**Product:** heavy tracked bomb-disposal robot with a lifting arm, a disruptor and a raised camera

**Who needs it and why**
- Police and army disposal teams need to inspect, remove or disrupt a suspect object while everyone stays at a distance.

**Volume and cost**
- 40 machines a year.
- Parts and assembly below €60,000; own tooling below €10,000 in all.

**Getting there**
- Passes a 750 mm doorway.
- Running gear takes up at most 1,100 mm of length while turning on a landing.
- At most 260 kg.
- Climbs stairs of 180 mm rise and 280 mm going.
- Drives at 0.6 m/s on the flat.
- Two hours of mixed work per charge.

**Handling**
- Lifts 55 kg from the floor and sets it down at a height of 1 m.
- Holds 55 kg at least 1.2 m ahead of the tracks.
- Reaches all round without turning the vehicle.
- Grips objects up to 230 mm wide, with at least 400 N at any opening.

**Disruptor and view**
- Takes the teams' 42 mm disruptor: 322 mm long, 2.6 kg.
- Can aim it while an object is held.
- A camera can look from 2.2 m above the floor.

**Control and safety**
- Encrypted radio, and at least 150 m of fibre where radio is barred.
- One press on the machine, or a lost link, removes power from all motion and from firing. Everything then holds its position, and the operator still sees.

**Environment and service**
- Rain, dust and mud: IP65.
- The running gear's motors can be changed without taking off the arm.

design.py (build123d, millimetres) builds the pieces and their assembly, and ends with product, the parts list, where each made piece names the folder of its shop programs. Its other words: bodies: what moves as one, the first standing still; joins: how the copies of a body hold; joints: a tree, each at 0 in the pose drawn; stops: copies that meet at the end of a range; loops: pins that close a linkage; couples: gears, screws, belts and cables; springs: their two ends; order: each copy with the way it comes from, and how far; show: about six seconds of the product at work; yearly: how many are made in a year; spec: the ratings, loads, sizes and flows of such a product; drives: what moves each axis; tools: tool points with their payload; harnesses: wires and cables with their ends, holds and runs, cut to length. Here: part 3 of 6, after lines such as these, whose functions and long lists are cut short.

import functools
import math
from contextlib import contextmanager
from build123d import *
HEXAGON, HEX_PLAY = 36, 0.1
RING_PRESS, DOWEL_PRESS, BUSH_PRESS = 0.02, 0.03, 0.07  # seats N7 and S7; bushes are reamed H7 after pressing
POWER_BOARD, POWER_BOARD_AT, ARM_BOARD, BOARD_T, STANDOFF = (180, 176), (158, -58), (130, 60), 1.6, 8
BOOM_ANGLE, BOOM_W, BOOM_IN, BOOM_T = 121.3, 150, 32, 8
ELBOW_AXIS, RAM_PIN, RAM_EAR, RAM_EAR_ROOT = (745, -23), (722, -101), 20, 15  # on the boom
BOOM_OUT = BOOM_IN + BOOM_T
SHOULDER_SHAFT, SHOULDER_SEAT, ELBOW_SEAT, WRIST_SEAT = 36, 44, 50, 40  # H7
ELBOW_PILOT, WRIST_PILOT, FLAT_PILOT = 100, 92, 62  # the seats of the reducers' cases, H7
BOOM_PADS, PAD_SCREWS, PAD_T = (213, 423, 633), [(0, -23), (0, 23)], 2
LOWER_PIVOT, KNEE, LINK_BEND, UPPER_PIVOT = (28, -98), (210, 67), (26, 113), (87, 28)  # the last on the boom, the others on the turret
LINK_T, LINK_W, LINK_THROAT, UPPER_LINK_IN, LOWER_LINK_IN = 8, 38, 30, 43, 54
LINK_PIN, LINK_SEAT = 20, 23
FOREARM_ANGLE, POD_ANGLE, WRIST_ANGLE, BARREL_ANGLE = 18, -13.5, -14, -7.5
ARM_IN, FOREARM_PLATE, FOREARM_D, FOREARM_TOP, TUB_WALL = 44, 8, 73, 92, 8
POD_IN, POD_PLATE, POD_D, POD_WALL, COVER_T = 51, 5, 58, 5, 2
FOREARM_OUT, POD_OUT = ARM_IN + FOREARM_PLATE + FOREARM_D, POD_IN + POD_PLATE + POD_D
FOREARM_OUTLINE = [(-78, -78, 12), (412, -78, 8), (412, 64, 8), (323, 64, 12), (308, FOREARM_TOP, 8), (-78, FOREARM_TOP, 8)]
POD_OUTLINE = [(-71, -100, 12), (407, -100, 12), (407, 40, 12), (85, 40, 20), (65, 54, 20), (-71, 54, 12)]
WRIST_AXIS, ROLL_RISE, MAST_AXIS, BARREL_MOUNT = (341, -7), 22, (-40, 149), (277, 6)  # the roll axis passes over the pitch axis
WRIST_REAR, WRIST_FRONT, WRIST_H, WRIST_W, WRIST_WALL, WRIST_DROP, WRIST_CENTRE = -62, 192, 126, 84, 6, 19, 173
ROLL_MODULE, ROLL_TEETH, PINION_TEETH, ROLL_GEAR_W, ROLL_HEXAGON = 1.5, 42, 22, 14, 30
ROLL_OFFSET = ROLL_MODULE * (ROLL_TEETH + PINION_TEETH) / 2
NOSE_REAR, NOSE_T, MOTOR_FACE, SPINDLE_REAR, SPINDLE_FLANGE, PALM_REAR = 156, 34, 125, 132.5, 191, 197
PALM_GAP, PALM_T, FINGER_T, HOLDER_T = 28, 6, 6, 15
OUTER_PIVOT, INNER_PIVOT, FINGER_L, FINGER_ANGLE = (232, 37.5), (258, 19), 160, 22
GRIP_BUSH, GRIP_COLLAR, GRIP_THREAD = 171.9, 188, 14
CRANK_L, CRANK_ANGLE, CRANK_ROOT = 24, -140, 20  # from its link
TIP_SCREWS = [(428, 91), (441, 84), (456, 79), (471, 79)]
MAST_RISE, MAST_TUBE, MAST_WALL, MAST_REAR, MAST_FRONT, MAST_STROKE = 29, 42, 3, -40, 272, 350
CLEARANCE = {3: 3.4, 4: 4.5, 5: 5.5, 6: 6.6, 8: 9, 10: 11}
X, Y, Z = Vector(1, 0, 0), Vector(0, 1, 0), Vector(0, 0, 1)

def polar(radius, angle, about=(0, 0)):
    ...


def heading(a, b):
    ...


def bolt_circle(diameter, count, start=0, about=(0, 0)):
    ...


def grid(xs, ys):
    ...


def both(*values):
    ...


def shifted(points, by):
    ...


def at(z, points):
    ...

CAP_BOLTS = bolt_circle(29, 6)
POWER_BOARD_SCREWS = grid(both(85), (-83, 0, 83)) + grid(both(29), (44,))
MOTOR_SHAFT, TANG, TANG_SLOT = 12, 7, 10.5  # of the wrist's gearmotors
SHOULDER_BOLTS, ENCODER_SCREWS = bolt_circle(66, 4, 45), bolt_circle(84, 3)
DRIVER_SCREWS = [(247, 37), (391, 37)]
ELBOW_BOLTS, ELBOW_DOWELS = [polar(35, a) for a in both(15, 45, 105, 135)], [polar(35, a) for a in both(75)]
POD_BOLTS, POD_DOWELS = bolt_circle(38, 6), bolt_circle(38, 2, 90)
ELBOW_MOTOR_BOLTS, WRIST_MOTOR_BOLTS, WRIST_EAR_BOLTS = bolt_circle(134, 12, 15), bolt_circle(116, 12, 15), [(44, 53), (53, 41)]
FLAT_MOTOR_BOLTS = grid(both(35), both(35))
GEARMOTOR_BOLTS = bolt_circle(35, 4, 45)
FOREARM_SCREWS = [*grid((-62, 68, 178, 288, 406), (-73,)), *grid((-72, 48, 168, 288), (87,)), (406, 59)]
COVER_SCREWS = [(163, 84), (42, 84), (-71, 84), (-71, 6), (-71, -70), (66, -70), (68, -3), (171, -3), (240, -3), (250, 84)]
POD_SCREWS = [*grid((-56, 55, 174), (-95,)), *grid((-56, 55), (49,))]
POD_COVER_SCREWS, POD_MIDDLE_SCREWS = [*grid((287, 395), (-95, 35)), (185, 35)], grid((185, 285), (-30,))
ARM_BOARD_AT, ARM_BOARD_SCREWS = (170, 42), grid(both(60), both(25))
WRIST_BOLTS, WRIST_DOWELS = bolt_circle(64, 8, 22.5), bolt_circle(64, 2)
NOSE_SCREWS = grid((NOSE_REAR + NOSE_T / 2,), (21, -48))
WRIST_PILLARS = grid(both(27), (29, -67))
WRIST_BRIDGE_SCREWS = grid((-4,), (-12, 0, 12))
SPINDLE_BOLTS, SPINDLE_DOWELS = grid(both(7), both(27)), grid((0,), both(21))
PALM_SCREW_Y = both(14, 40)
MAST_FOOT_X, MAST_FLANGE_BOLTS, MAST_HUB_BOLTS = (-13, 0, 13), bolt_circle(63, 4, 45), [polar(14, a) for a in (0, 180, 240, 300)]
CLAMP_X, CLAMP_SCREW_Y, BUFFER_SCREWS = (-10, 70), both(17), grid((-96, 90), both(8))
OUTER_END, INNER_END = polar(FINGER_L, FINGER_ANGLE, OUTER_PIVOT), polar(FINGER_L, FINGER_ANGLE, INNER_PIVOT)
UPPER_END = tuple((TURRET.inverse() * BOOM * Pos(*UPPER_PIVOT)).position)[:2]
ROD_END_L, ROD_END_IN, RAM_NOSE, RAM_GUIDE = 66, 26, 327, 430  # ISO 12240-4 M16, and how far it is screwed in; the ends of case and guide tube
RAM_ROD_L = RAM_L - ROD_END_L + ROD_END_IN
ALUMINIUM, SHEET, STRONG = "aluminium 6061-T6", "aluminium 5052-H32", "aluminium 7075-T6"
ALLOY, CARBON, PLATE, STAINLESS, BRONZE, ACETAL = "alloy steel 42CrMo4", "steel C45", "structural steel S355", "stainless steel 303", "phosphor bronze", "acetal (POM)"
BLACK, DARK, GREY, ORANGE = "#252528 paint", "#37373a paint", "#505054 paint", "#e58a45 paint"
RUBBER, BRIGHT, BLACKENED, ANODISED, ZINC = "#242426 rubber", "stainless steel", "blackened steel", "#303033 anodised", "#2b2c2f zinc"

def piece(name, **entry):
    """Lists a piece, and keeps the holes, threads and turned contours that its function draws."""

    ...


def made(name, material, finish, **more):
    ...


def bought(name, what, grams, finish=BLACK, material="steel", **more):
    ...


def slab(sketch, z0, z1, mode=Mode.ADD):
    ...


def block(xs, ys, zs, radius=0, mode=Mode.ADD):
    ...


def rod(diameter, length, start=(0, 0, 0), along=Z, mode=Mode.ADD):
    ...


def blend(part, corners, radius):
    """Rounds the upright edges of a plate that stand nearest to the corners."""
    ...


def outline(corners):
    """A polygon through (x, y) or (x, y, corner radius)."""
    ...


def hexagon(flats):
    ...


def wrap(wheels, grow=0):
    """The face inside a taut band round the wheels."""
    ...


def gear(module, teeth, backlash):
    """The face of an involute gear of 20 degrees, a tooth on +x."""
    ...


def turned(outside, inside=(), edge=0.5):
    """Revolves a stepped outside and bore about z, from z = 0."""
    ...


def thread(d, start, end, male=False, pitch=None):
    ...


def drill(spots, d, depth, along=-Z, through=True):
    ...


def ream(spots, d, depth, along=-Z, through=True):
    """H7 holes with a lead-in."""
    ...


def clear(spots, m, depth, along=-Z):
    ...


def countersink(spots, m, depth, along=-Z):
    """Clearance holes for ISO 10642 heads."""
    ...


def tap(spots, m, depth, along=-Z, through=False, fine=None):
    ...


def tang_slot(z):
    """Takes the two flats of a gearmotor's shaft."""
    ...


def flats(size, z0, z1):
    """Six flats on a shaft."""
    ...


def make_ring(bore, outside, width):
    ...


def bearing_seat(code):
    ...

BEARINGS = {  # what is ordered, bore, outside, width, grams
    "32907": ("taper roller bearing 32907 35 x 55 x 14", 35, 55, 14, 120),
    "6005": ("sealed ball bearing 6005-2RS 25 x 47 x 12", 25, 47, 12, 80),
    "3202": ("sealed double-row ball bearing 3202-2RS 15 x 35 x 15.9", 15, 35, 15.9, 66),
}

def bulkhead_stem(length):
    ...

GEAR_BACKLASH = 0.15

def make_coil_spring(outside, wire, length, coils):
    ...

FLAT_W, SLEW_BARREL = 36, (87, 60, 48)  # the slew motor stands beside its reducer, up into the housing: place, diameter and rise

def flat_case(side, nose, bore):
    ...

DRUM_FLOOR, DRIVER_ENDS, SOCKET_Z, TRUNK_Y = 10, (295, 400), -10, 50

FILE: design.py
ENCODER = "sealed hollow-shaft absolute encoder 36 mm, 17 bit, 12 V, CAN"


@bought("Shoulder encoder", ENCODER, 160, GREY, "aluminium")
def make_shoulder_encoder():
    with BuildPart() as encoder:
        turned([(94, 3), (72, 22)], [(46.1, 22)])
        clear(at(3, ENCODER_SCREWS), 4, 3)
    return encoder.part


@bought("Shoulder encoder hub", ENCODER, 40, BRIGHT, "aluminium")
def make_shoulder_encoder_hub():
    return make_ring(SHOULDER_SHAFT, 46, 21)


@made("Shoulder bush", BRONZE, "bronze")
def make_shoulder_bush():
    with BuildPart() as bush:
        turned([(SHOULDER_SEAT + BUSH_PRESS, BOOM_T + 0.8)], [(SHOULDER_SHAFT, BOOM_T + 0.8)], edge=0.3)
    return bush.part


def boom_plate(plate):
    half = BOOM_W / 2
    slab(wrap([(0, 0, 62), (70, 60 - half, 60), (*ELBOW_AXIS, half + ELBOW_AXIS[1]), (690, half - 30, 30), (0, half - 20, 20)]), 0, BOOM_T)
    slab(wrap([(*RAM_PIN, RAM_EAR), (*ELBOW_AXIS, 44)]), 0, BOOM_T)
    blend(plate, [polar(2 * RAM_EAR, heading(RAM_PIN, ELBOW_AXIS) + a, RAM_PIN) for a in both(45)], RAM_EAR_ROOT)
    rosettes = [(centre, angle) for centre in (317, 527) for angle in range(0, 360, 60)] + [(121, 0), (121, 300)]
    for centre, angle in rosettes:
        middle = polar(44, angle - 30, (centre, 0))
        slab(outline([(*polar(25, angle + 150 + k, middle), 2) for k in (0, 120, 240)]), 0, BOOM_T, Mode.SUBTRACT)
    rod(SHOULDER_SEAT, BOOM_T, mode=Mode.SUBTRACT)
    rod(ELBOW_SEAT, BOOM_T, (*ELBOW_AXIS, 0), mode=Mode.SUBTRACT)
    clear(at(BOOM_T, shifted(ELBOW_BOLTS, ELBOW_AXIS)), 8, BOOM_T)
    ream([(*UPPER_PIVOT, BOOM_T)], LINK_SEAT - RING_PRESS, BOOM_T)
    ream([(*RAM_PIN, BOOM_T)], 16, BOOM_T)
    clear(at(BOOM_T, [p for x in BOOM_PADS for p in shifted(PAD_SCREWS, (x, 0))]), 8, BOOM_T)


@made("Near boom plate", ALUMINIUM, DARK)
def make_near_boom_plate():
    with BuildPart() as plate:
        boom_plate(plate)
        countersink(at(0, SHOULDER_BOLTS), 6, BOOM_T, Z)
        ream(at(BOOM_T, shifted(ELBOW_DOWELS, ELBOW_AXIS)), 8, BOOM_T)
        clear(at(BOOM_T, DRIVER_SCREWS), 5, BOOM_T)
    return plate.part


@made("Far boom plate", ALUMINIUM, DARK)
def make_far_boom_plate():
    with BuildPart() as plate:
        boom_plate(plate)
    return plate.part


@made("Boom spacer", ALUMINIUM, DARK)
def make_boom_spacer():
    with BuildPart() as spacer:
        block(both(10), both(35), (0, 2 * BOOM_IN))
        tap(at(2 * BOOM_IN, PAD_SCREWS), 8, 18)
        tap(at(0, PAD_SCREWS), 8, 18, Z)
        drill([(10, 0, BOOM_IN + SOCKET_Z)], 17, 20, -X)  # cable way
    return spacer.part


@made("Boom pad", SHEET, GREY)
def make_boom_pad():
    with BuildPart() as pad:
        slab(wrap([(x, y, 20) for x, y in PAD_SCREWS]), 0, PAD_T)
        clear(at(PAD_T, PAD_SCREWS), 8, PAD_T)
    return pad.part


@bought("Boom driver", "sealed servo driver and junction box 48 V 10 A with limit switch and encoder inputs, CAN, a through line on M12 L-coded sockets of 16 A and an outlet fused at 3 A, IP67", 560, GREY, "aluminium")
def make_boom_driver():
    with BuildPart() as driver:
        block(DRIVER_ENDS, (-56, 64), (0, 36), 5)
        block(DRIVER_ENDS, (36, 64), (0, 62), 5)
        block((238, DRIVER_ENDS[1]), (-56, 64), (0, 7), 5)
        tap(at(0, DRIVER_SCREWS), 5, 7, Z, through=True)
    return driver.part


@made("Lower link", STRONG, GREY)
def make_lower_link():
    length = math.dist(LOWER_PIVOT, KNEE)
    with BuildPart() as link:
        slab(wrap([(0, 0, 22), (length, 0, 20)]), 0, LINK_T)
        ream([(0, 0, LINK_T)], LINK_PIN, LINK_T)
        ream([(length, 0, LINK_T)], 12, LINK_T)
        tap(at(LINK_T, CAP_BOLTS), 3, LINK_T, through=True)
    return link.part


@made("Upper link", STRONG, GREY)
def make_upper_link():
    knee, bend = shifted([KNEE, LINK_BEND], [-v for v in UPPER_END])
    with BuildPart() as link:
        for end in ((0, 0), knee):
            slab(wrap([(*end, LINK_W / 2), (*bend, LINK_W / 2)]), 0, LINK_T)
        blend(link, [polar(LINK_W / 2, -90, bend)], LINK_THROAT)
        ream([(0, 0, LINK_T)], LINK_PIN, LINK_T)
        ream([(*knee, LINK_T)], 20, LINK_T)
        tap(at(LINK_T, CAP_BOLTS), 3, LINK_T, through=True)
    return link.part


@made("Link bush", BRONZE, "bronze")
def make_link_bush():
    with BuildPart() as bush:
        turned([(20 + BUSH_PRESS, 8), (27, 10.9)], [(16, 10.9)], edge=0.3)
    return bush.part


def link_pin(link_in):
    """Runs from link to link, so that its two bushes hold it square: 30 MPa on each with a full load at full reach."""
    length = 2 * (link_in + LINK_T)
    turned([(LINK_PIN - 0.04, length)], edge=0.8)
    tap([(0, 0, length)], 6, 14)
    tap([(0, 0, 0)], 6, 14, Z)


@made("Link pin", ALLOY, ZINC)
def make_link_pin():
    with BuildPart() as pin:
        link_pin(LOWER_LINK_IN)
    return pin.part


@made("Upper link pin", ALLOY, ZINC)
def make_upper_link_pin():
    with BuildPart() as pin:
        link_pin(UPPER_LINK_IN)
    return pin.part


@made("Link cap", SHEET, GREY)
def make_link_cap():
    with BuildPart() as cap:
        rod(LINK_W, 3)
        clear([(0, 0, 3)], 6, 3)
        clear(at(3, CAP_BOLTS), 3, 3)
    return cap.part


KNEE_END = LOWER_LINK_IN + LINK_T - 0.2


@made("Knee pin", ALLOY, ZINC)
def make_knee_pin():
    with BuildPart() as pin:
        turned([(11.97, KNEE_END - LOWER_LINK_IN), (15.96, KNEE_END + LOWER_LINK_IN), (11.97, 2 * KNEE_END)], edge=0.3)
        tap([(0, 0, 2 * KNEE_END)], 8, 19)
        tap([(0, 0, 0)], 8, 19, Z)
    return pin.part


@made("Knee spacer", ALUMINIUM, ANODISED)
def make_knee_spacer():
    with BuildPart() as spacer:
        turned([(26, 20), (34, 30.7)], [(16, 30.7)])
    return spacer.part


SHOULDER_RAM = "electric linear actuator 48 V 300 W, 9 kN, 275 stroke, 494 closed from eye to rod face, rod tapped M16, 10.5 mm/s, self-locking lead screw, with limit switches and position sensor, IP66"
RAM_SEAM, RAM_PLUG, RAM_SPIGOT = [(78, 6), (84, -14), (163, -14)], 317, 20


@bought("Shoulder actuator", SHOULDER_RAM, 4200, DARK, "aluminium")
def make_shoulder_actuator():
    with BuildPart() as body:
        with BuildSketch(Plane.YZ.offset(26)):
            add(wrap([(0, 0, 22), (-50, 0, 31)]))
        extrude(amount=158)
        fillet(body.faces().filter_by(Axis.X).edges(), 6)
        with BuildSketch(Plane.YZ.offset(34)):
            add(wrap([(0, 0, 28), (-50, 0, 33)]))
        extrude(amount=30)
        with BuildSketch(Plane.YZ.offset(60)):
            RectangleRounded(38, 34, 8)
        extrude(amount=243)
        slab(wrap([(0, 0, 16), (30, 0, 18)]), -12, 12)
        Hole(8)
        rod(28, RAM_NOSE - 303, (303, 0, 0), X)
        rod(16, 2, (184, -50, 0), X)
        rod(8, 5, (184, -50, 0), X)
        with BuildSketch(Plane.YZ.offset(212)):  # the seam between the gear case's neck and the tube
            RectangleRounded(40, 36, 8)
            RectangleRounded(36.6, 32.6, 7.3, mode=Mode.SUBTRACT)
        extrude(amount=1, mode=Mode.SUBTRACT)
        for s in (-1, 1):
            slab(outline(RAM_SEAM + shifted(RAM_SEAM, (-0.6, -1))[::-1]), *sorted((s * 23, s * 34)), Mode.SUBTRACT)  # the edge of the motor's cover
            slab(wrap([(165, -9, 4), (179, -5, 4)]), *sorted((s * 14, s * 25)))  # its catch
        rod(24, RAM_SPIGOT, (RAM_NOSE, 0, 0), -X, Mode.SUBTRACT)
        rod(9, 20, (RAM_PLUG, 0, 0), -Z, Mode.SUBTRACT)
        for y, z in bolt_circle(56, 6, 0, (-50, 0))[1:]:  # the cover's screws, sunk in its rim
            rod(10, 14, (26, y, z), X, Mode.SUBTRACT)
            rod(7, 4, (36, y, z), X)
            rod(3, 2, (36, y, z), X, Mode.SUBTRACT)
        rod(22.1, 310, (20, 0, 0), X, Mode.SUBTRACT)
    return body.part


@bought("Shoulder actuator guide", SHOULDER_RAM, 90, "chrome")
def make_shoulder_actuator_guide():  # the bright end of the outer tube, with the rod's bush and wiper
    length = RAM_GUIDE - RAM_NOSE + RAM_SPIGOT
    with BuildPart() as guide:
        turned([(24, RAM_SPIGOT), (25, length)], [(22.1, length)], edge=0.3)
    return guide.part


@bought("Shoulder actuator plug", SHOULDER_RAM, 1.5, BRIGHT)
def make_shoulder_actuator_plug():  # shuts the grease port in the case's nose
    with BuildPart() as plug:
        turned([(9, 3)])
    return plug.part


@bought("Shoulder actuator rod", SHOULDER_RAM, 950, "chrome")
def make_shoulder_actuator_rod():
    with BuildPart() as ram:
        rod(22, RAM_ROD_L - 320, (320, 0, 0), X)
        tap([(RAM_ROD_L, 0, 0)], 16, ROD_END_IN + 6, -X)
    return ram.part


@bought("Rod end", "rod end ISO 12240-4 with lined 16 mm eye, male M16, 66 long", 210, BLACKENED)
def make_rod_end():
    with BuildPart() as eye:
        rod(42, 15, (0, 0, -7.5))
        rod(22, 21, (0, 0, -10.5))
        rod(16, ROD_END_L - 14, (-14, 0, 0), -X)
        Hole(8)
        thread(16, (40 - ROD_END_L, 0, 0), (-ROD_END_L, 0, 0), male=True)
    return eye.part


@made("Actuator pin", ALLOY, ZINC)
def make_actuator_pin():
    length = 3 + 2 * BOOM_OUT
    with BuildPart() as pin:
        turned([(24, 3), (16.05, 3 + BOOM_T), (15.96, length)])
        tap([(0, 0, length)], 10, 17)
    return pin.part


@made("Actuator spacer", ALUMINIUM, ANODISED)
def make_actuator_spacer():
    with BuildPart() as spacer:
        turned([(24, 21.4)], [(16, 21.4)])
    return spacer.part


HUB_SPIGOTS, HOLLOW = (4, 16), 25  # toward forearm and pod, and the cable way through hub and reducers
ELBOW_WINDOW = (0, 54, 18)  # middle, length and width


@made("Elbow hub", STRONG, ANODISED)
def make_elbow_hub():  # bolted and dowelled between the boom's plates and the outputs of two reducers
    near = HUB_SPIGOTS[0]
    far = near + 2 * BOOM_IN
    length = far + HUB_SPIGOTS[1]
    with BuildPart() as hub:
        turned([(ELBOW_SEAT - 0.03, near), (88, far), (ELBOW_SEAT - 0.03, length)], [(HOLLOW, length)], edge=0.8)
        with BuildSketch(Plane((0, 0, near + BOOM_IN + ELBOW_WINDOW[0]), Z, -X)):
            SlotOverall(*ELBOW_WINDOW[1:])
        extrude(amount=45, mode=Mode.SUBTRACT)
        clear(at(far, ELBOW_BOLTS), 8, far - near)
        ream(at(near, ELBOW_DOWELS), 8 - DOWEL_PRESS, 9, Z, through=False)
        tap(at(length, POD_BOLTS), 5, 15)
        ream(at(length, POD_DOWELS), 5 - DOWEL_PRESS, 6, through=False)
    return hub.part


# ---------------------------------------------------------------- forearm and pod

MAST_BRACKET_Z, MAST_BRACKET_T = 9, 12  # from the forearm's outer face
MAST_GLAND = (-78, 64, 50)
ELBOW_CASE, WRIST_CASE = (146, 52), (130, 46)  # the reducers' diameter and width


@made("Forearm", ALUMINIUM, GREY)
def make_forearm():
    with BuildPart() as tub:
        slab(outline(FOREARM_OUTLINE), 0, FOREARM_D)
        slab(outline([(-70, -69, 12), (403, -69, 12), (403, 56, 12), (318, 56, 20), (303, 83, 12), (-70, 83, 12)]), TUB_WALL, FOREARM_D, Mode.SUBTRACT)
        slab(outline([(-63, -62, 12), (58, -62, 12), (58, 5, 12), (270, 5, 12), (270, 76, 12), (-63, 76, 12)]), 0, TUB_WALL, Mode.SUBTRACT)
        for axis, (case, _) in (((0, 0), ELBOW_CASE), (WRIST_AXIS, WRIST_CASE)):
            rod(case + 1, FOREARM_D, (*axis, TUB_WALL), mode=Mode.SUBTRACT)
        rod(WRIST_PILOT, TUB_WALL, (*WRIST_AXIS, 0), mode=Mode.SUBTRACT)
        countersink(at(0, shifted(WRIST_MOTOR_BOLTS, WRIST_AXIS)), 6, TUB_WALL, Z)
        clear(at(0, shifted(WRIST_EAR_BOLTS, WRIST_AXIS)), 6, TUB_WALL, Z)
        tap(at(0, COVER_SCREWS), 3, 5, Z)
        tap(at(FOREARM_D, FOREARM_SCREWS), 4, 10)
        clear([(MAST_AXIS[0] + x, FOREARM_TOP, MAST_BRACKET_Z + MAST_BRACKET_T / 2) for x in MAST_FOOT_X], 6, 9, -Y)
        tap([MAST_GLAND], 12, 8, X, through=True, fine=1.5)
    return tub.part


@made("Forearm plate", STRONG, GREY)
def make_forearm_plate():
    with BuildPart() as plate:
        slab(outline(FOREARM_OUTLINE), 0, FOREARM_PLATE)
        Hole(ELBOW_PILOT / 2)
        countersink(at(FOREARM_PLATE, ELBOW_MOTOR_BOLTS), 6, FOREARM_PLATE)
        countersink(at(FOREARM_PLATE, FOREARM_SCREWS), 4, FOREARM_PLATE)
        tap(at(FOREARM_PLATE, shifted(ARM_BOARD_SCREWS, ARM_BOARD_AT)), 3, FOREARM_PLATE, through=True)
    return plate.part


@made("Forearm cover", SHEET, GREY)
def make_forearm_cover():
    with BuildPart() as cover:
        slab(outline([FOREARM_OUTLINE[0], (74, -78, 8), (74, -10, 4), (300, -10, 8), (300, FOREARM_TOP, 8), FOREARM_OUTLINE[-1]]), 0, COVER_T)
        clear(at(COVER_T, COVER_SCREWS), 3, COVER_T)
    return cover.part


JOINT_UNIT = "sealed hollow output flange on its own main bearings, absolute encoder and CAN driver"
ELBOW_DRIVE = f"brushless servo gearmotor 48 V 150 W, worm and cycloidal reducer 3000:1, 550 N m, 800 peak, with brake, {JOINT_UNIT}"
WRIST_DRIVE = f"brushless servo gearmotor 48 V 150 W, bevel and cycloidal reducer 1200:1, 280 N m, 560 peak, with a brake that holds 600, {JOINT_UNIT}"
PITCH_DRIVE = f"flat brushless servo gearmotor 48 V 60 W, worm and cycloidal reducer 1200:1, 80 N m, 150 peak, with brake, a socket fused at 1 A for the next node, {JOINT_UNIT}"
CAPSULE_TAB = {"Elbow": 135, "Pod": 165}  # its direction on the case, between the output's screws
ELBOW_OUTPUT = (BOOM_OUT - ARM_IN - FOREARM_PLATE, 30)  # the ends of each output, from the face that its case is screwed on
WRIST_OUTPUT = (WRIST_W / 2 + FOREARM_OUT - WRIST_CENTRE - TUB_WALL, 30)
POD_OUTPUT = (BOOM_IN + HUB_SPIGOTS[1] - POD_IN - POD_PLATE, 24)


@bought("Elbow motor", ELBOW_DRIVE, 4500, DARK)
def make_elbow_motor():
    with BuildPart() as motor:
        rod(*ELBOW_CASE)
        rod(ELBOW_PILOT - 0.03, FOREARM_PLATE - 0.5, along=-Z)
        rod(44, 135, (30, 44, ELBOW_CASE[1] / 2), X)
        Hole(44.05)
        tap(at(0, ELBOW_MOTOR_BOLTS), 6, 15, Z)
        tap([(*polar(CAPSULES["Elbow"][3], CAPSULE_TAB["Elbow"]), ELBOW_CASE[1])], 3, 6)
    return motor.part


def output_flange(diameter, ends, pilot=0):
    rod(diameter, ends[1] - ends[0], (0, 0, ends[0]))
    if pilot:
        rod(pilot - 0.03, 3.5, (0, 0, ends[0]), -Z)
    Hole(HOLLOW / 2)


@bought("Elbow motor output", ELBOW_DRIVE, 1400, BRIGHT)
def make_elbow_motor_output():
    with BuildPart() as output:
        output_flange(88, ELBOW_OUTPUT, ELBOW_SEAT)
        tap(at(ELBOW_OUTPUT[0], ELBOW_BOLTS), 8, 22, Z)
        ream(at(ELBOW_OUTPUT[0], ELBOW_DOWELS), 8, 9, Z, through=False)
    return output.part


@bought("Wrist pitch motor", WRIST_DRIVE, 3200, DARK)
def make_wrist_pitch_motor():
    with BuildPart() as motor:
        rod(*WRIST_CASE)
        for ear in WRIST_EAR_BOLTS:
            slab(wrap([(0, 0, 20), (*ear, 7)]), 0, 20)
        rod(WRIST_PILOT - 0.03, TUB_WALL - 0.5, along=-Z)
        rod(44, 110, (-30, -37, WRIST_CASE[1] / 2), -X)
        Hole(40.05)
        tap(at(0, WRIST_MOTOR_BOLTS + WRIST_EAR_BOLTS), 6, 14, Z)
    return motor.part

@bought("Wrist pitch motor output", WRIST_DRIVE, 1100, BRIGHT)
def make_wrist_pitch_motor_output():
    with BuildPart() as output:
        output_flange(80, WRIST_OUTPUT, WRIST_SEAT)
        clear(at(WRIST_OUTPUT[1], WRIST_BOLTS), 6, WRIST_OUTPUT[1] - WRIST_OUTPUT[0])
        ream(at(WRIST_OUTPUT[0], WRIST_DOWELS), 8, 9, Z, through=False)
    return output.part


@bought("Pitch motor", PITCH_DRIVE, 1700, DARK)
def make_pitch_motor():
    with BuildPart() as motor:
        rod(34, 115, (40, -23, FLAT_W / 2), X)
        flat_case(84, POD_PLATE, 50)
        tap([(*polar(CAPSULES["Pod"][3], CAPSULE_TAB["Pod"]), FLAT_W)], 3, 6)
    return motor.part


@bought("Pitch motor output", PITCH_DRIVE, 300, BRIGHT)
def make_pitch_motor_output():
    with BuildPart() as output:
        output_flange(50, POD_OUTPUT)
        clear(at(POD_OUTPUT[1], POD_BOLTS), 5, POD_OUTPUT[1] - POD_OUTPUT[0])
        ream(at(POD_OUTPUT[0], POD_DOWELS), 5, 6, Z, through=False)
    return output.part


# A sealed slip ring shuts each reducer's bore, so that no cable twists in the elbow. Its rotor's tab is screwed to the reducer's case.
CAPSULES = {  # ways; the length in the bore, the rise to the case's back and the tab's length
    "Elbow": ("2 ways of 20 A, 5 of 2 A and 2 coaxial", 58, ELBOW_CASE[1] - ELBOW_OUTPUT[1], 52),
    "Pod": ("2 ways of 5 A, 5 of 2 A and 1 coaxial", 45, FLAT_W - POD_OUTPUT[1], 33),
}
CAPSULE_NECK = 16


def make_capsule(length):
    with BuildPart() as stator:
        rod(HOLLOW - 0.06, length, along=-Z)
        chamfer(stator.edges().group_by(Axis.Z)[0], 0.8)
        rod(HOLLOW + 3, 3)
        rod(CAPSULE_NECK + 0.1, length - 5, (0, 0, 3), -Z, Mode.SUBTRACT)
    return stator.part


def make_capsule_rotor(length, rise, tab):
    with BuildPart() as rotor:
        rod(CAPSULE_NECK, length + rise + 4.9, (0, 0, 8.1 - length))
        slab(wrap([(0, 0, 4), (tab, 0, 4)]), rise, rise + 1.5)
        clear([(tab, 0, rise + 1.5)], 3, 1.5)
    return rotor.part


for site, (ways, *sizes) in CAPSULES.items():
    what = f"capsule slip ring 25 mm with leads: {ways} of 75 ohm, IP65"
    bought(f"{site} slip ring", what, sizes[0], DARK, "aluminium")(functools.partial(make_capsule, sizes[0]))
    bought(f"{site} slip ring rotor", what, 35, DARK, "aluminium")(functools.partial(make_capsule_rotor, *sizes))

TOOL_CAMERA, TOOL_CAMERA_SCREWS, POD_GLAND = (377, 34.5), grid((-25, -37), (-4,)), (125, 14)
POD_PAD = 170, 9  # where the wall thickens under the recoil buffer, and to what
FIRING_UNIT = (110, -66)


def on_barrel(points, origin=BARREL_MOUNT):
    """Points of a mount that lies parallel to the barrel, in the pod's coordinates."""
    return [polar(math.hypot(*p), heading((0, 0), p) + BARREL_ANGLE, origin) for p in points]


@made("Pod", ALUMINIUM, GREY)
def make_pod():
    with BuildPart() as tub:
        slab(outline(POD_OUTLINE), 0, POD_D)
        for front, wall in ((399, POD_PAD[1]), (POD_PAD[0], POD_WALL)):
            slab(outline([(-63, -90, 12), (front, -90, 12), (front, 30, 12), (82, 30, 25), (62, 44, 12), (-63, 44, 12)]), 0, POD_D - wall, Mode.SUBTRACT)
        Hole(26)  # reaches the output's screws
        drill([(*FIRING_UNIT, POD_D)], 16.5, POD_WALL)
        tap(at(0, POD_SCREWS + POD_COVER_SCREWS), 4, 9, Z)
        tap(at(POD_D, on_barrel(BUFFER_SCREWS)), 6, POD_PAD[1], through=True)
        tap(at(POD_D, on_barrel(TOOL_CAMERA_SCREWS, TOOL_CAMERA)), 4, 10)
        tap([(*POD_GLAND, POD_D)], 12, POD_WALL, through=True, fine=1.5)
    return tub.part


@made("Pod plate", STRONG, GREY)
def make_pod_plate():
    with BuildPart() as plate:
        slab(outline(POD_OUTLINE), 0, POD_PLATE)
        slab(outline([(100, -22, 8), (294, -22, 8), (294, -88, 8), (393, -88, 8), (393, 28, 8), (100, 28, 8)]), 0, POD_PLATE, Mode.SUBTRACT)
        Hole(FLAT_PILOT / 2)
        clear(at(POD_PLATE, FLAT_MOTOR_BOLTS), 6, POD_PLATE)
        clear(at(POD_PLATE, POD_SCREWS + POD_COVER_SCREWS), 4, POD_PLATE)
        tap(at(POD_PLATE, POD_MIDDLE_SCREWS), 4, POD_PLATE, through=True)
    return plate.part


@made("Pod cover", SHEET, GREY)
def make_pod_cover():
    with BuildPart() as cover:
        slab(outline([(92, -37, 6), (278, -37, 4), (278, -100, 6), *POD_OUTLINE[1:3], (92, 40, 6)]), 0, COVER_T)
        clear(at(COVER_T, POD_COVER_SCREWS + POD_MIDDLE_SCREWS), 4, COVER_T)
    return cover.part


# The damper takes the shot. The springs hold the slide's 33 N on its stop with 66 N; at full stroke each bears 98 N, 1,030 MPa with Wahl's factor.
BUFFER = "hydraulic recoil slide for a disruptor, 30 stroke, with end stops; two return springs of 2.2 N/mm, free length 85"
BUFFER_H, RECOIL, BUFFER_ENDS, CARRIAGE_REAR = 12, 30, (-89, 83), -19
BUFFER_RODS = [(-10, 6), (0, 5), (10, 6)]  # place and diameter of two guides and the piston rod


@bought("Recoil buffer", BUFFER, 170, BLACK)
def make_recoil_buffer():
    rear, front = BUFFER_ENDS
    with BuildPart() as rail:
        for xs in ((rear - 15, rear), (front, front + 15)):
            block(xs, both(18), (0, BUFFER_H), 2)
        for y, diameter in BUFFER_RODS:
            rod(diameter, front - rear, (rear, y, BUFFER_H / 2), X)
        rod(8, CARRIAGE_REAR - RECOIL - rear, (rear, 0, BUFFER_H / 2), X)
        countersink(at(BUFFER_H, BUFFER_SCREWS), 6, BUFFER_H)
    return rail.part


@bought("Recoil carriage", BUFFER, 380, BLACK)
def make_recoil_carriage():
    with BuildPart() as carriage:
        block((CARRIAGE_REAR, BUFFER_ENDS[1]), both(26), (0.6, BUFFER_H), 2)
        for y, diameter in BUFFER_RODS:
            drill([(CARRIAGE_REAR, y, BUFFER_H / 2)], diameter + 0.05, BUFFER_ENDS[1] - CARRIAGE_REAR, X)
        countersink(at(0.6, grid(CLAMP_X, CLAMP_SCREW_Y)), 5, BUFFER_H, Z)
    return carriage.part


bought("Recoil spring", BUFFER, 9, BLACKENED, "spring steel")(functools.partial(make_coil_spring, 10.6, 1.4, CARRIAGE_REAR - BUFFER_ENDS[0], 25))


@bought("Firing unit", "isolated disruptor firing unit 48 V with CAN, removable arming key, two-step arm and fire, output shorted until armed, M16 stem, IP67", 210, DARK, "aluminium")
def make_firing_unit():
    with BuildPart() as case:
        bulkhead_stem(10)
        block(both(36), both(22), (0, 26), 4)
        rod(16, 5, (-14, 0, 26))
        block((-15, -13), both(4), (26, 31), mode=Mode.SUBTRACT)
    return case.part


CLAMP_RISE, CLAMP_T = 28, 15


@made("Tool clamp", STRONG, ANODISED)
def make_tool_clamp():  # for a 42 mm disruptor
    with BuildPart() as clamp:
        block(both(24), (-CLAMP_RISE, 0), (0, CLAMP_T), 2)
        block(both(11), (0, 40), (0, CLAMP_T), 2)
        rod(54, CLAMP_T)
        Hole(21)
        block(both(1.5), (0, 40), (0, CLAMP_T), mode=Mode.SUBTRACT)
        tap([(x, -CLAMP_RISE, CLAMP_T / 2) for x in CLAMP_SCREW_Y], 5, 10, Y)
        clear([(11, 33, CLAMP_T / 2)], 6, 9.5, -X)
        tap([(-11, 33, CLAMP_T / 2)], 6, 9.5, X, through=True)
    return clamp.part


@bought("Disruptor", "certified 42 mm disruptor (outside only)", 2600, "chrome")
def make_disruptor():
    with BuildPart() as barrel:
        turned([(42, 190), (34, 202), (27, 322)], edge=1)
        rod(21, 60, (0, 0, 262), mode=Mode.SUBTRACT)
    return barrel.part


@bought("Tool camera", "aiming camera with laser rangefinder and ranged aiming mark 12 V 1 W on a slotted foot, IP67", 70, DARK, "aluminium")
def make_tool_camera():  # set parallel to the bore by the slot in its foot; the measured range moves the mark by the fixed offset
    front, (x, y) = TOOL_CAMERA_SCREWS
    with BuildPart() as camera:
        block((-43, 0), (-9, 3), (0, 4), 3)
        block(both(17), (-9, 12), (0, 26), 3)
        rod(14, 4, (17, 2, 17), X)
        rod(6, 2, (17, 2, 5), X)
        clear([(*front, 4)], 4, 4)
        slab(wrap([(x, y + play, CLEARANCE[4] / 2) for play in both(0.5)]), 0, 4, Mode.SUBTRACT)
    return camera.part


# ---------------------------------------------------------------- wrist


@made("Wrist ring", STRONG, "aluminium")
def make_wrist_ring():  # clamps the box's wall to the pitch reducer's flange
    with BuildPart() as ring:
        rod(80, 10)
        Hole(WRIST_SEAT / 2)
        tap(at(10, WRIST_BOLTS), 6, 10, through=True)
        ream(at(10, WRIST_DOWELS), 8 - DOWEL_PRESS, 10)
    return ring.part


WRIST_CAMERA_X, WRIST_CAMERA_LEAD, WRIST_CAMERA_SCREWS = 157, 120, grid((-23, -10), (0,))
WRIST_CAP_SCREWS = grid((WRIST_REAR + 5,), (20, -48))


@made("Wrist box", "aluminium 6063-T6", GREY)
def make_wrist_box():
    side, belly = WRIST_W / 2, -WRIST_DROP - WRIST_H / 2
    with BuildPart() as box:
        with BuildSketch(Plane.YZ.offset(WRIST_REAR)):
            with Locations((-WRIST_DROP, 0)):
                RectangleRounded(WRIST_H, WRIST_W, WRIST_WALL)
                Rectangle(WRIST_H - 2 * WRIST_WALL, WRIST_W - 2 * WRIST_WALL, mode=Mode.SUBTRACT)
        extrude(amount=WRIST_FRONT - WRIST_REAR)
        rod(WRIST_SEAT, side, (0, -ROLL_RISE, 0), mode=Mode.SUBTRACT)
        clear(at(side, shifted(WRIST_BOLTS, (0, -ROLL_RISE))), 6, WRIST_WALL)
        ream(at(side, shifted(WRIST_DOWELS, (0, -ROLL_RISE))), 8, WRIST_WALL)
        countersink(at(side, NOSE_SCREWS), 5, WRIST_WALL)
        countersink([(NOSE_SCREWS[0][0], belly, z) for z in both(12)], 5, WRIST_WALL, Y)
        countersink(at(side, WRIST_CAP_SCREWS), 3, WRIST_WALL)
        countersink(at(-side, WRIST_BRIDGE_SCREWS), 3, WRIST_WALL, Z)
        tap(at(-side, shifted(WRIST_CAMERA_SCREWS, (WRIST_CAMERA_X, 0))), 3, WRIST_WALL, Z, through=True)
        drill([(WRIST_CAMERA_LEAD, 0, -side)], 11, WRIST_WALL, Z)
    return box.part


WRIST_SIDE, WRIST_BELLY = WRIST_WALL - WRIST_W / 2, WRIST_WALL - WRIST_DROP - WRIST_H / 2


def wrist_plug(thickness, play=0, radius=2):
    """A plate in the wrist box, about the roll axis. It lies on the two walls that it is screwed to, and clears the others by 0.5."""
    block((WRIST_SIDE + play, -WRIST_SIDE - play - 0.5), (WRIST_BELLY + play, WRIST_BELLY + WRIST_H - 2 * WRIST_WALL - play - 0.5), (0, thickness), radius)


@made("Wrist cap", ALUMINIUM, GREY)
def make_wrist_cap():
    with BuildPart() as cap:
        wrist_plug(10)
        tap([(WRIST_SIDE, y, 5) for _, y in WRIST_CAP_SCREWS], 3, 8, X)
    return cap.part


ROLL_BEARING, ROLL_SEAL = BEARINGS["32907"][3], 66


@made("Wrist nose", ALUMINIUM, GREY)
def make_wrist_nose():
    with BuildPart() as nose:
        wrist_plug(NOSE_T)
        Hole(25)
        for z in (0, NOSE_T - ROLL_BEARING):
            rod(bearing_seat("32907"), ROLL_BEARING, (0, 0, z), mode=Mode.SUBTRACT)
        rod(ROLL_SEAL, 2, (0, 0, NOSE_T - 2), mode=Mode.SUBTRACT)
        clear(at(NOSE_T, WRIST_PILLARS), 4, NOSE_T)
        tap([(WRIST_SIDE, y, NOSE_T / 2) for _, y in NOSE_SCREWS], 5, 12, X)
        tap([(x, WRIST_BELLY, NOSE_T / 2) for x in both(12)], 5, 12, Y)
    return nose.part


PILLAR_L = NOSE_REAR - MOTOR_FACE - 6


@made("Wrist pillar", ALUMINIUM, "aluminium")
def make_wrist_pillar():
    with BuildPart() as pillar:
        turned([(10, PILLAR_L)], edge=0.3)
        tap([(0, 0, PILLAR_L)], 4, 9.5)
        tap([(0, 0, 0)], 4, 9.5, Z)
    return pillar.part


WRIST_MOTORS = [(0, 0), (0, -ROLL_OFFSET)]


@made("Wrist motor plate", ALUMINIUM, "aluminium")
def make_wrist_motor_plate():
    with BuildPart() as plate:
        wrist_plug(6, 1.5, 4)
        ream(at(6, WRIST_MOTORS), 22, 6)
        countersink(at(6, [p for centre in WRIST_MOTORS for p in shifted(GEARMOTOR_BOLTS, centre)]), 4, 6)
        clear(at(6, WRIST_PILLARS), 4, 6)
    return plate.part


@made("Wrist bridge", ALUMINIUM, "aluminium")
def make_wrist_bridge():  # holds the harness where it leaves the pitch reducer
    with BuildPart() as bridge:
        block((-36, 0), (-ROLL_RISE - 11, 17), (0, 8), 2)
        drill([(-24, -ROLL_RISE, 8)], 10, 8)
        tap([(0, y, 4) for _, y in WRIST_BRIDGE_SCREWS], 3, 7, -X)
    return bridge.part


ROLL_GEAR_REAR = NOSE_REAR - 15


@made("Roll spindle", ALLOY, ZINC)
def make_roll_spindle():  # on two taper roller bearings, back to back, which the nut preloads through the gear
    hexagon_rear, nose_front = ROLL_GEAR_REAR + 0.5, NOSE_REAR + NOSE_T
    steps = [(25, hexagon_rear - 2.5, "thread"), (22.6, hexagon_rear), (34.5, NOSE_REAR + 0.5), (34.98, nose_front - ROLL_BEARING), (35.01, nose_front), (41, SPINDLE_FLANGE), (70, PALM_REAR)]
    length = PALM_REAR - SPINDLE_REAR
    with BuildPart() as spindle:
        turned([(d, x - SPINDLE_REAR, *threaded) for d, x, *threaded in steps], [(17, GRIP_BUSH - 1 - SPINDLE_REAR), (20, GRIP_BUSH + 8 - SPINDLE_REAR), (28, length)])
        flats(ROLL_HEXAGON, hexagon_rear - SPINDLE_REAR, NOSE_REAR + 0.5 - SPINDLE_REAR)
        tap(at(length, SPINDLE_BOLTS), 5, PALM_REAR - SPINDLE_FLANGE, through=True)
        ream(at(length, SPINDLE_DOWELS), 5, 4, through=False)
    return spindle.part


@made("Roll gear", ALLOY, BLACKENED)
def make_roll_gear():
    with BuildPart() as wheel:
        turned([(ROLL_MODULE * (ROLL_TEETH + 2), ROLL_GEAR_W), (40, 15)], [(ROLL_HEXAGON, 15)], edge=0.2)
        slab(gear(ROLL_MODULE, ROLL_TEETH, GEAR_BACKLASH), 0, 15, Mode.INTERSECT)
        slab(hexagon(ROLL_HEXAGON + HEX_PLAY), 0, 15, Mode.SUBTRACT)
    return wheel.part


PINION_KEYWAY = 4, 7.8  # DIN 6885 on a 12 shaft: width, and depth from the axis


@made("Roll pinion", ALLOY, BLACKENED)
def make_roll_pinion():
    with BuildPart() as pinion:
        turned([(20, 20 - ROLL_GEAR_W), (ROLL_MODULE * (PINION_TEETH + 2), 20)], [(MOTOR_SHAFT, 20)], edge=0.2)
        slab(gear(ROLL_MODULE, PINION_TEETH, GEAR_BACKLASH), 0, 20, Mode.INTERSECT)
        block((0, PINION_KEYWAY[1]), both(PINION_KEYWAY[0] / 2), (0, 20), mode=Mode.SUBTRACT)
        tap([(-10, 0, 3)], 3, 4.5, X, through=True)
    return pinion.part


WRIST_CAMERA = "gripper camera with ring light 12 V 1 W on a foot, IP67"


@bought("Wrist camera", WRIST_CAMERA, 35, BLACK, "aluminium")
def make_wrist_camera():
    with BuildPart() as camera:
        block((WRIST_CAMERA_LEAD - WRIST_CAMERA_X, 26), both(6), (0, 2), 2)
        rod(17, 2, (WRIST_CAMERA_LEAD - WRIST_CAMERA_X, 0, 0))  # covers its socket
        rod(21, 30, (-4, 0, 11), X)
        countersink(at(2, WRIST_CAMERA_SCREWS), 3, 2)
    return camera.part


@bought("Wrist camera lens", WRIST_CAMERA, 2, "#f4f4f4 plastic", "PC")
def make_wrist_camera_lens():
    with BuildPart() as lens:
        rod(17, 1, (26, 0, 11), X)
    return lens.part


# ---------------------------------------------------------------- gripper

SCREW_REAR, PALM_NOSE, NUT_T = MOTOR_FACE + 19, 270, 22
GRIP_SEAL, GRIP_SEAL_BORE, GRIP_GROOVE, GRIP_CORD = PALM_REAR + 2.5, 15, (12.5, 2), 1.5  # gland for an O-ring 12 x 1.5


@made("Grip screw", ALLOY, ZINC)
def make_grip_screw():  # bears 8.5 kN, and the 62 N m of a full load on one jaw
    land, (root, width) = GRIP_SEAL_BORE - 0.2, GRIP_GROOVE
    gland = [(land, GRIP_SEAL - width / 2), (root, GRIP_SEAL + width / 2), (land, PALM_REAR + 5)]
    steps = [(15.96, GRIP_COLLAR - 5), (24, GRIP_COLLAR), (15.01, PALM_REAR), *gland, (11, PALM_REAR + 10), (GRIP_THREAD, 259, "thread"), (7.95, PALM_NOSE + 7)]
    with BuildPart() as screw:
        turned([(d, x - SCREW_REAR, *threaded) for d, x, *threaded in steps])
        tang_slot(0)
    return screw.part


@bought("Grip O-ring", "O-ring 12 x 1.5 NBR 70", 0.1, RUBBER, "rubber NBR")
def make_grip_o_ring():  # greased; shuts the wrist where the screw leaves it
    with BuildPart() as ring:
        Torus((GRIP_GROOVE[0] + GRIP_SEAL_BORE) / 4, GRIP_CORD / 2)
    return ring.part


@made("Grip nut", BRONZE, "bronze")
def make_grip_nut():  # its front ears pull the cranks shut
    ears = (NUT_T - HOLDER_T) / 2
    with BuildPart() as nut:
        block((-8.5, 15.5), both(5.5), (0, NUT_T))
        slab(outline([(-8.5, -22, 1), (10, -22, 1), (15.5, -11, 1), (15.5, 11, 1), (10, 22, 1), (-8.5, 22, 1)]), ears, NUT_T - ears)
        for s in (-1, 1):
            slab(wrap([(0, s * 13, 4.03), (0, s * 30, 4.03)]), 0, NUT_T, Mode.SUBTRACT)
        tap([(15.5, 0, NUT_T / 2)], GRIP_THREAD, 24, -X, through=True)
    return nut.part


@made("Palm base", STRONG, ANODISED)
def make_palm_base():
    with BuildPart() as base:
        block(both(PALM_GAP / 2), both(47), (0, 10), 1)
        ream([(0, 0, 0)], GRIP_SEAL_BORE, 10, Z)
        countersink(at(10, SPINDLE_BOLTS), 5, 10)
        ream(at(0, SPINDLE_DOWELS), 5 - DOWEL_PRESS, 10, Z)
        for s in (-1, 1):
            tap([(s * PALM_GAP / 2, y, 5) for y in PALM_SCREW_Y], 5, 9.5, X * -s)
    return base.part


@made("Palm nose", STRONG, ANODISED)
def make_palm_nose():
    with BuildPart() as nose:
        block(both(PALM_GAP / 2), both(9.5), (0, 8), 1)
        ream([(0, 0, 8)], 8, 8)
        for s in (-1, 1):
            tap([(s * PALM_GAP / 2, y, 4) for y in both(5)], 3, 7, X * -s)
    return nose.part


PALM_PIVOTS = [(x, s * y) for x, y in (OUTER_PIVOT, INNER_PIVOT) for s in (1, -1)]
PALM_BASE_SCREWS, PALM_NOSE_SCREWS = grid((PALM_REAR + 5,), PALM_SCREW_Y), grid((PALM_NOSE + 4,), both(5))


@made("Palm plate", STRONG, ANODISED)
def make_palm_plate():
    with BuildPart() as plate:
        half = [(PALM_REAR, -49, 2), (245, -49, 12), (PALM_NOSE + 9, -20, 8)]
        slab(outline(half + [(x, -y, r) for x, y, r in half[::-1]]), 0, PALM_T)
        block((212, 229), both(28), (0, PALM_T), 6, Mode.SUBTRACT)
        block((236, 248), both(22), (0, PALM_T), 5, Mode.SUBTRACT)
        ream(at(PALM_T, PALM_PIVOTS), 8.03, PALM_T)
        clear(at(PALM_T, PALM_BASE_SCREWS), 5, PALM_T)
        clear(at(PALM_T, PALM_NOSE_SCREWS), 3, PALM_T)
    return plate.part


def finger_link():
    slab(wrap([(0, 0, 10), (FINGER_L, 0, 10)]), 0, FINGER_T)
    ream(at(FINGER_T, grid((0, FINGER_L), (0,))), 8 - DOWEL_PRESS, FINGER_T)


@made("Inner finger link", STRONG, ANODISED)
def make_inner_finger_link():
    with BuildPart() as link:
        finger_link()
    return link.part


@made("Outer finger link", STRONG, ANODISED)
def make_outer_finger_link():
    crank = polar(CRANK_L, CRANK_ANGLE)
    with BuildPart() as link:
        slab(wrap([(0, 0, 11), (*crank, 6.5)]), 0, FINGER_T)
        finger_link()
        blend(link, grid((5,), both(10)), CRANK_ROOT)
        ream([(*crank, FINGER_T)], 8 - DOWEL_PRESS, FINGER_T)
    return link.part


def on_jaw(points):
    """Points of the gripper, from the end of the outer link."""
    return shifted(points, [-v for v in OUTER_END])


TIP_W, TIP_SLOT, TIP_NOTCH, TIP_FACE, TIP_LANDS = 31, 70, (460, 59), 37, ((418, 442), (479, 497))
SERRATIONS, SERRATION = [x for rear, front in TIP_LANDS for x in range(rear + 3, front, 3)], 1.3  # 90 degree grooves, and their depth


@made("Jaw holder", STRONG, ANODISED)
def make_jaw_holder():
    with BuildPart() as holder:
        slab(outline(on_jaw([(366, 98, 7), (398, TIP_SLOT, 6), (486, TIP_SLOT, 2), (470, 88, 10), (426, 105, 20), (374, 109, 6)])), 0, HOLDER_T)
        ream(at(HOLDER_T, on_jaw([OUTER_END, INNER_END])), 8.03, HOLDER_T)
        tap(at(HOLDER_T, on_jaw(TIP_SCREWS)), 5, HOLDER_T, through=True)
    return holder.part


@made("Fingertip", CARBON, "brass")
def make_fingertip():
    (rear, heel), (toe, front) = TIP_LANDS
    flank, rows = heading((heel, TIP_FACE), TIP_NOTCH), (7, TIP_W - 7)
    with BuildPart() as tip:
        slab(outline(on_jaw([(rear, TIP_FACE, 1), (heel, TIP_FACE), (*TIP_NOTCH, 4.5), (toe, TIP_FACE), (front, TIP_FACE, 1), (front, 77, 3), (470, 92, 6), (427, 106, 4), (rear, 94, 4)])), 0, TIP_W)
        slab(outline(on_jaw([(410, TIP_SLOT), (500, TIP_SLOT), (500, 110), (410, 110)])), (TIP_W - HOLDER_T) / 2 - 0.05, (TIP_W + HOLDER_T) / 2 + 0.05, Mode.SUBTRACT)
        for x in SERRATIONS:
            slab(outline(on_jaw([(x - SERRATION, TIP_FACE), (x + SERRATION, TIP_FACE), (x, TIP_FACE + SERRATION)])), 0, TIP_W, Mode.SUBTRACT)
        clear(at(TIP_W, on_jaw(TIP_SCREWS)), 5, TIP_W)
        drill([(*p, z) for p in on_jaw(grid((front,), (44, 58))) for z in rows], 5, 6, -X, through=False)
        drill([(*p, z) for p in on_jaw([polar(r, flank, (heel, TIP_FACE)) for r in (9, 19)]) for z in rows], 5, 5, Vector(polar(1, flank + 90)), through=False)
    return tip.part


# ---------------------------------------------------------------- mast

MAST_FOOT, MAST_SPIGOT = FOREARM_TOP - MAST_AXIS[1], MAST_TUBE - 2 * MAST_WALL - 0.3


@made("Mast bracket", ALUMINIUM, GREY)
def make_mast_bracket():
    with BuildPart() as bracket:
        block(both(36), (MAST_FOOT, 0), (0, MAST_BRACKET_T))
        rod(72, MAST_BRACKET_T)
        Hole(27.2)
        tap(at(MAST_BRACKET_T, MAST_FLANGE_BOLTS), 3, MAST_BRACKET_T, through=True)
        tap([(x, MAST_FOOT, MAST_BRACKET_T / 2) for x in MAST_FOOT_X], 6, 13, Y)
    return bracket.part


MAST_DRIVE = "hollow-shaft servo actuator 48 V 20 W, strain wave reducer of size 11, 100:1, 8.9 N m, 11 peak, with brake, absolute encoder and CAN driver, IP65"


@bought("Mast motor", MAST_DRIVE, 560, GREY)
def make_mast_motor():
    with BuildPart() as motor:
        rod(54, 62, (0, 0, -27))
        rod(70, 3, (0, 0, -3))
        Hole(9.05)
        clear(at(0, MAST_FLANGE_BOLTS), 3, 3)
    return motor.part


@bought("Mast motor output", MAST_DRIVE, 90, GREY)
def make_mast_motor_output():
    with BuildPart() as output:
        rod(18, 62, (0, 0, -27.2))
        rod(40, 5.8, (0, 0, -33))
        Hole(7)
        tap(at(-33, MAST_HUB_BOLTS), 4, 5.8, Z, through=True)
    return output.part


MAST_HUB_IN = WRIST_CENTRE - FOREARM_OUT + MAST_BRACKET_Z - 33  # from the mast's middle plane
MAST_HUB_L = 52


@made("Mast hub", ALUMINIUM, GREY)
def make_mast_hub():
    with BuildPart() as hub:
        turned([(58, MAST_HUB_L)], [(42, MAST_HUB_L - 5), (16, MAST_HUB_L)])
        rod(MAST_TUBE, 60, (-30, MAST_RISE, MAST_HUB_L - MAST_HUB_IN), X, Mode.SUBTRACT)
        clear(at(MAST_HUB_L, MAST_HUB_BOLTS), 4, 5)
    return hub.part


def make_blanking_plug(hole):
    with BuildPart() as plug:
        turned([(58, 3), (hole - 0.2, 4), (hole + 0.8, 5.5), (hole - 0.2, 6.5), (hole + 0.8, 8)], edge=0.7)
    return plug.part


for site, hole in (("Blanking", 42), ("Pod", 52)):
    bought(f"{site} plug", f"ribbed blanking plug for a {hole} hole, TPE", 0.4 * hole, "#505054 plastic", "rubber TPE")(functools.partial(make_blanking_plug, hole))


TELESCOPE_SCREW_X = (-12, -30)


@made("Mast tube", ALUMINIUM, GREY)
def make_mast_tube():
    with BuildPart() as tube:
        rod(MAST_TUBE, MAST_FRONT - MAST_REAR)
        Hole(MAST_TUBE / 2 - MAST_WALL)
        drill([(0, -MAST_TUBE / 2, -MAST_REAR)], 24, 10, Y)  # cable way
        countersink([(-MAST_TUBE / 2, 0, MAST_FRONT - MAST_REAR + x) for x in TELESCOPE_SCREW_X], 4, 3.5, X)
    return tube.part


@made("Mast plug", ALUMINIUM, GREY)
def make_mast_plug():
    with BuildPart() as plug:
        turned([(MAST_TUBE, 4), (MAST_SPIGOT, 14)], edge=1)
    return plug.part


@made("Mast collar", ALUMINIUM, GREY)
def make_mast_collar():
    with BuildPart() as collar:
        turned([(49, 22)], [(MAST_TUBE + 0.1, 22)], edge=0.8)
        tap([(0, -24.5, 11)], 4, 3.7, Y, through=True)
    return collar.part


TELESCOPE = "telescopic camera mast actuator 48 V 15 W, 150 N, 350 stroke, self-locking, with limit switches, CAN driver, a lead, an inner cable and a 12 V pan-tilt zoom camera head with two worm servos, IP66"


@bought("Telescope drive", TELESCOPE, 620, DARK, "aluminium")
def make_telescope_drive():
    with BuildPart() as drive:
        rod(MAST_SPIGOT, 40, along=-X)
        block((0, 38), (-22, 23), both(21), 3)
        block((-12, 46), (21.5, 32), both(12), 3)
        rod(34, 9, (24, 32, 0), Y)
        rod(28, 42, (36, 0, 0), X)
        block((72, 92), (-17, 28), both(14), 5)
        block((40, 76), (16, 23), both(8))
        rod(16.1, 135, (-40, 0, 0), X, Mode.SUBTRACT)
        tap([(x, 0, MAST_SPIGOT / 2) for x in TELESCOPE_SCREW_X], 4, 10, through=True)
    return drive.part


@bought("Telescope tube", TELESCOPE, 190, "chrome")
def make_telescope_tube():
    with BuildPart() as tube:
        turned([(32, 8), (23, 288), (25, 296)], [(16.1, 296)])
    return tube.part


@bought("Telescope rod", TELESCOPE, 170, "chrome")
def make_telescope_rod():
    with BuildPart() as slide:
        rod(16, 450)
    return slide.part


PAN_X, TILT_X = 18, 56


@bought("Camera base", TELESCOPE, 60, BLACK, "aluminium")
def make_camera_base():
    with BuildPart() as base:
        rod(25, PAN_X, along=X)
        rod(12, PAN_X + 5, along=X)
    return base.part


@bought("Camera yoke", TELESCOPE, 40, BLACK, "aluminium")
def make_camera_yoke():
    with BuildPart() as yoke:
        slab(outline([(PAN_X + 0.1, -12.5), (TILT_X + 9, -15, 9), (TILT_X + 9, 12.5, 9), (PAN_X + 0.1, 12.5)]), -16, 16)
        block((PAN_X + 5, TILT_X + 9), both(15), both(12.1), mode=Mode.SUBTRACT)
        rod(12.1, 6, (PAN_X, 0, 0), X, Mode.SUBTRACT)
        rod(8.1, 32, (TILT_X, 0, -16), mode=Mode.SUBTRACT)
    return yoke.part


@bought("Mast camera", TELESCOPE, 140, BLACK, "aluminium")
def make_mast_camera():
    with BuildPart() as head:
        slab(outline([(37, 22, 3), (44, -4, 3), (77, -20, 4), (79, 8, 4)]), -12, 12)
        rod(8, 32, (TILT_X, 0, -16))
        rod(15, 5, (76, -5, 0), X, Mode.SUBTRACT)
    return head.part


# ---------------------------------------------------------------- boards


def board(size, screws):
    block(both(size[0] / 2), both(size[1] / 2), (0, BOARD_T))
    drill(at(BOARD_T, screws), 3.2, BOARD_T)


@made("Power board", "FR4", "green")
def make_power_board():
    with BuildPart() as laminate:
        board(POWER_BOARD, POWER_BOARD_SCREWS)
    return laminate.part


@made("Arm board", "FR4", "green")
def make_arm_board():
    with BuildPart() as laminate:
        board(ARM_BOARD, ARM_BOARD_SCREWS)
    return laminate.part


TIE_H = 5


@bought("Tie mount", "bonded cable tie mount 14 x 14", 0.7, "#1c1c1e plastic", "PA6")
def make_tie_mount():
    with BuildPart() as mount:
        block(both(7), both(7), (0, 1.5), 2)
        block(both(5), both(3), (0, TIE_H))
        block(both(2.5), both(3), (1.5, 3.5), mode=Mode.SUBTRACT)
    return mount.part


def make_cable_gland(cable):
    with BuildPart() as gland:
        turned([(12, 5.5), (16.7, 22)], edge=2)
        slab(hexagon(15), 0, 3.5)
        rod(12, 8, along=-Z)
        Hole(cable / 2)  # its seal drawn tight
    return gland.part


for limb, bundle in (("Mast", 6), ("Pod", 3.2)):
    piece(f"{limb} gland", bought="GLAND M12", finish="#1c1c1e plastic")(functools.partial(make_cable_gland, bundle))


# ---------------------------------------------------------------- putting it together

PLACES, BODIES, JOINS, JOINTS, LOOPS, COUPLES, SPRINGS, STOPS, DRIVES = {}, {"hull": []}, [], [], [], [], [], [], []
ON_BODY, BENCHES, TIES = ["hull"], [[]], {}


def point(frame, *local):
    return [round(v, 3) for v in (frame * Pos(*local)).position]


def way(frame, local=Z):
    return [round(v, 5) for v in (frame * Pos(local)).position - frame.position]


def copy_of(name, place):
    PLACES.setdefault(name, []).append(place)
    BODIES.setdefault(ON_BODY[-1], []).append(f"{name}-{len(PLACES[name])}")
    return BODIES[ON_BODY[-1]][-1]


def step(copies, side=None, travel=60, **how):
    straight = {} if how.keys() & {"path", "in_place"} else {"from": side, "travel": travel}
    BENCHES[-1].append({"put": copies, **straight, **how})


def put(name, places, side=Z, travel=60, **how):
    """Copies of a piece that come in one step, from a side given in their own coordinates."""
    several = isinstance(places, list)
    copies = [copy_of(name, place) for place in (places if several else [places])]
    step(copies, way(PLACES[name][-1], side), travel, **how)
    return copies if several else copies[0]


def unit(parts, side=Z, travel=60):
    """The parts (piece, place, body) of one bought unit."""
    copies = []
    for name, place, body in parts:
        with on(body):
            copies.append(copy_of(name, place))
    step(copies, way(parts[0][1], side), travel)
    return copies


@contextmanager
def on(body):
    ON_BODY.append(body)
    yield
    ON_BODY.pop()


@contextmanager
def group(name, side=None, travel=60, **how):
    """What is built aside, and then put on as one."""
    BENCHES.append([])
    yield
    steps = BENCHES.pop()
    BENCHES[-1].append({"group": name, "steps": steps})
    step(["@" + name], side, travel, **how)
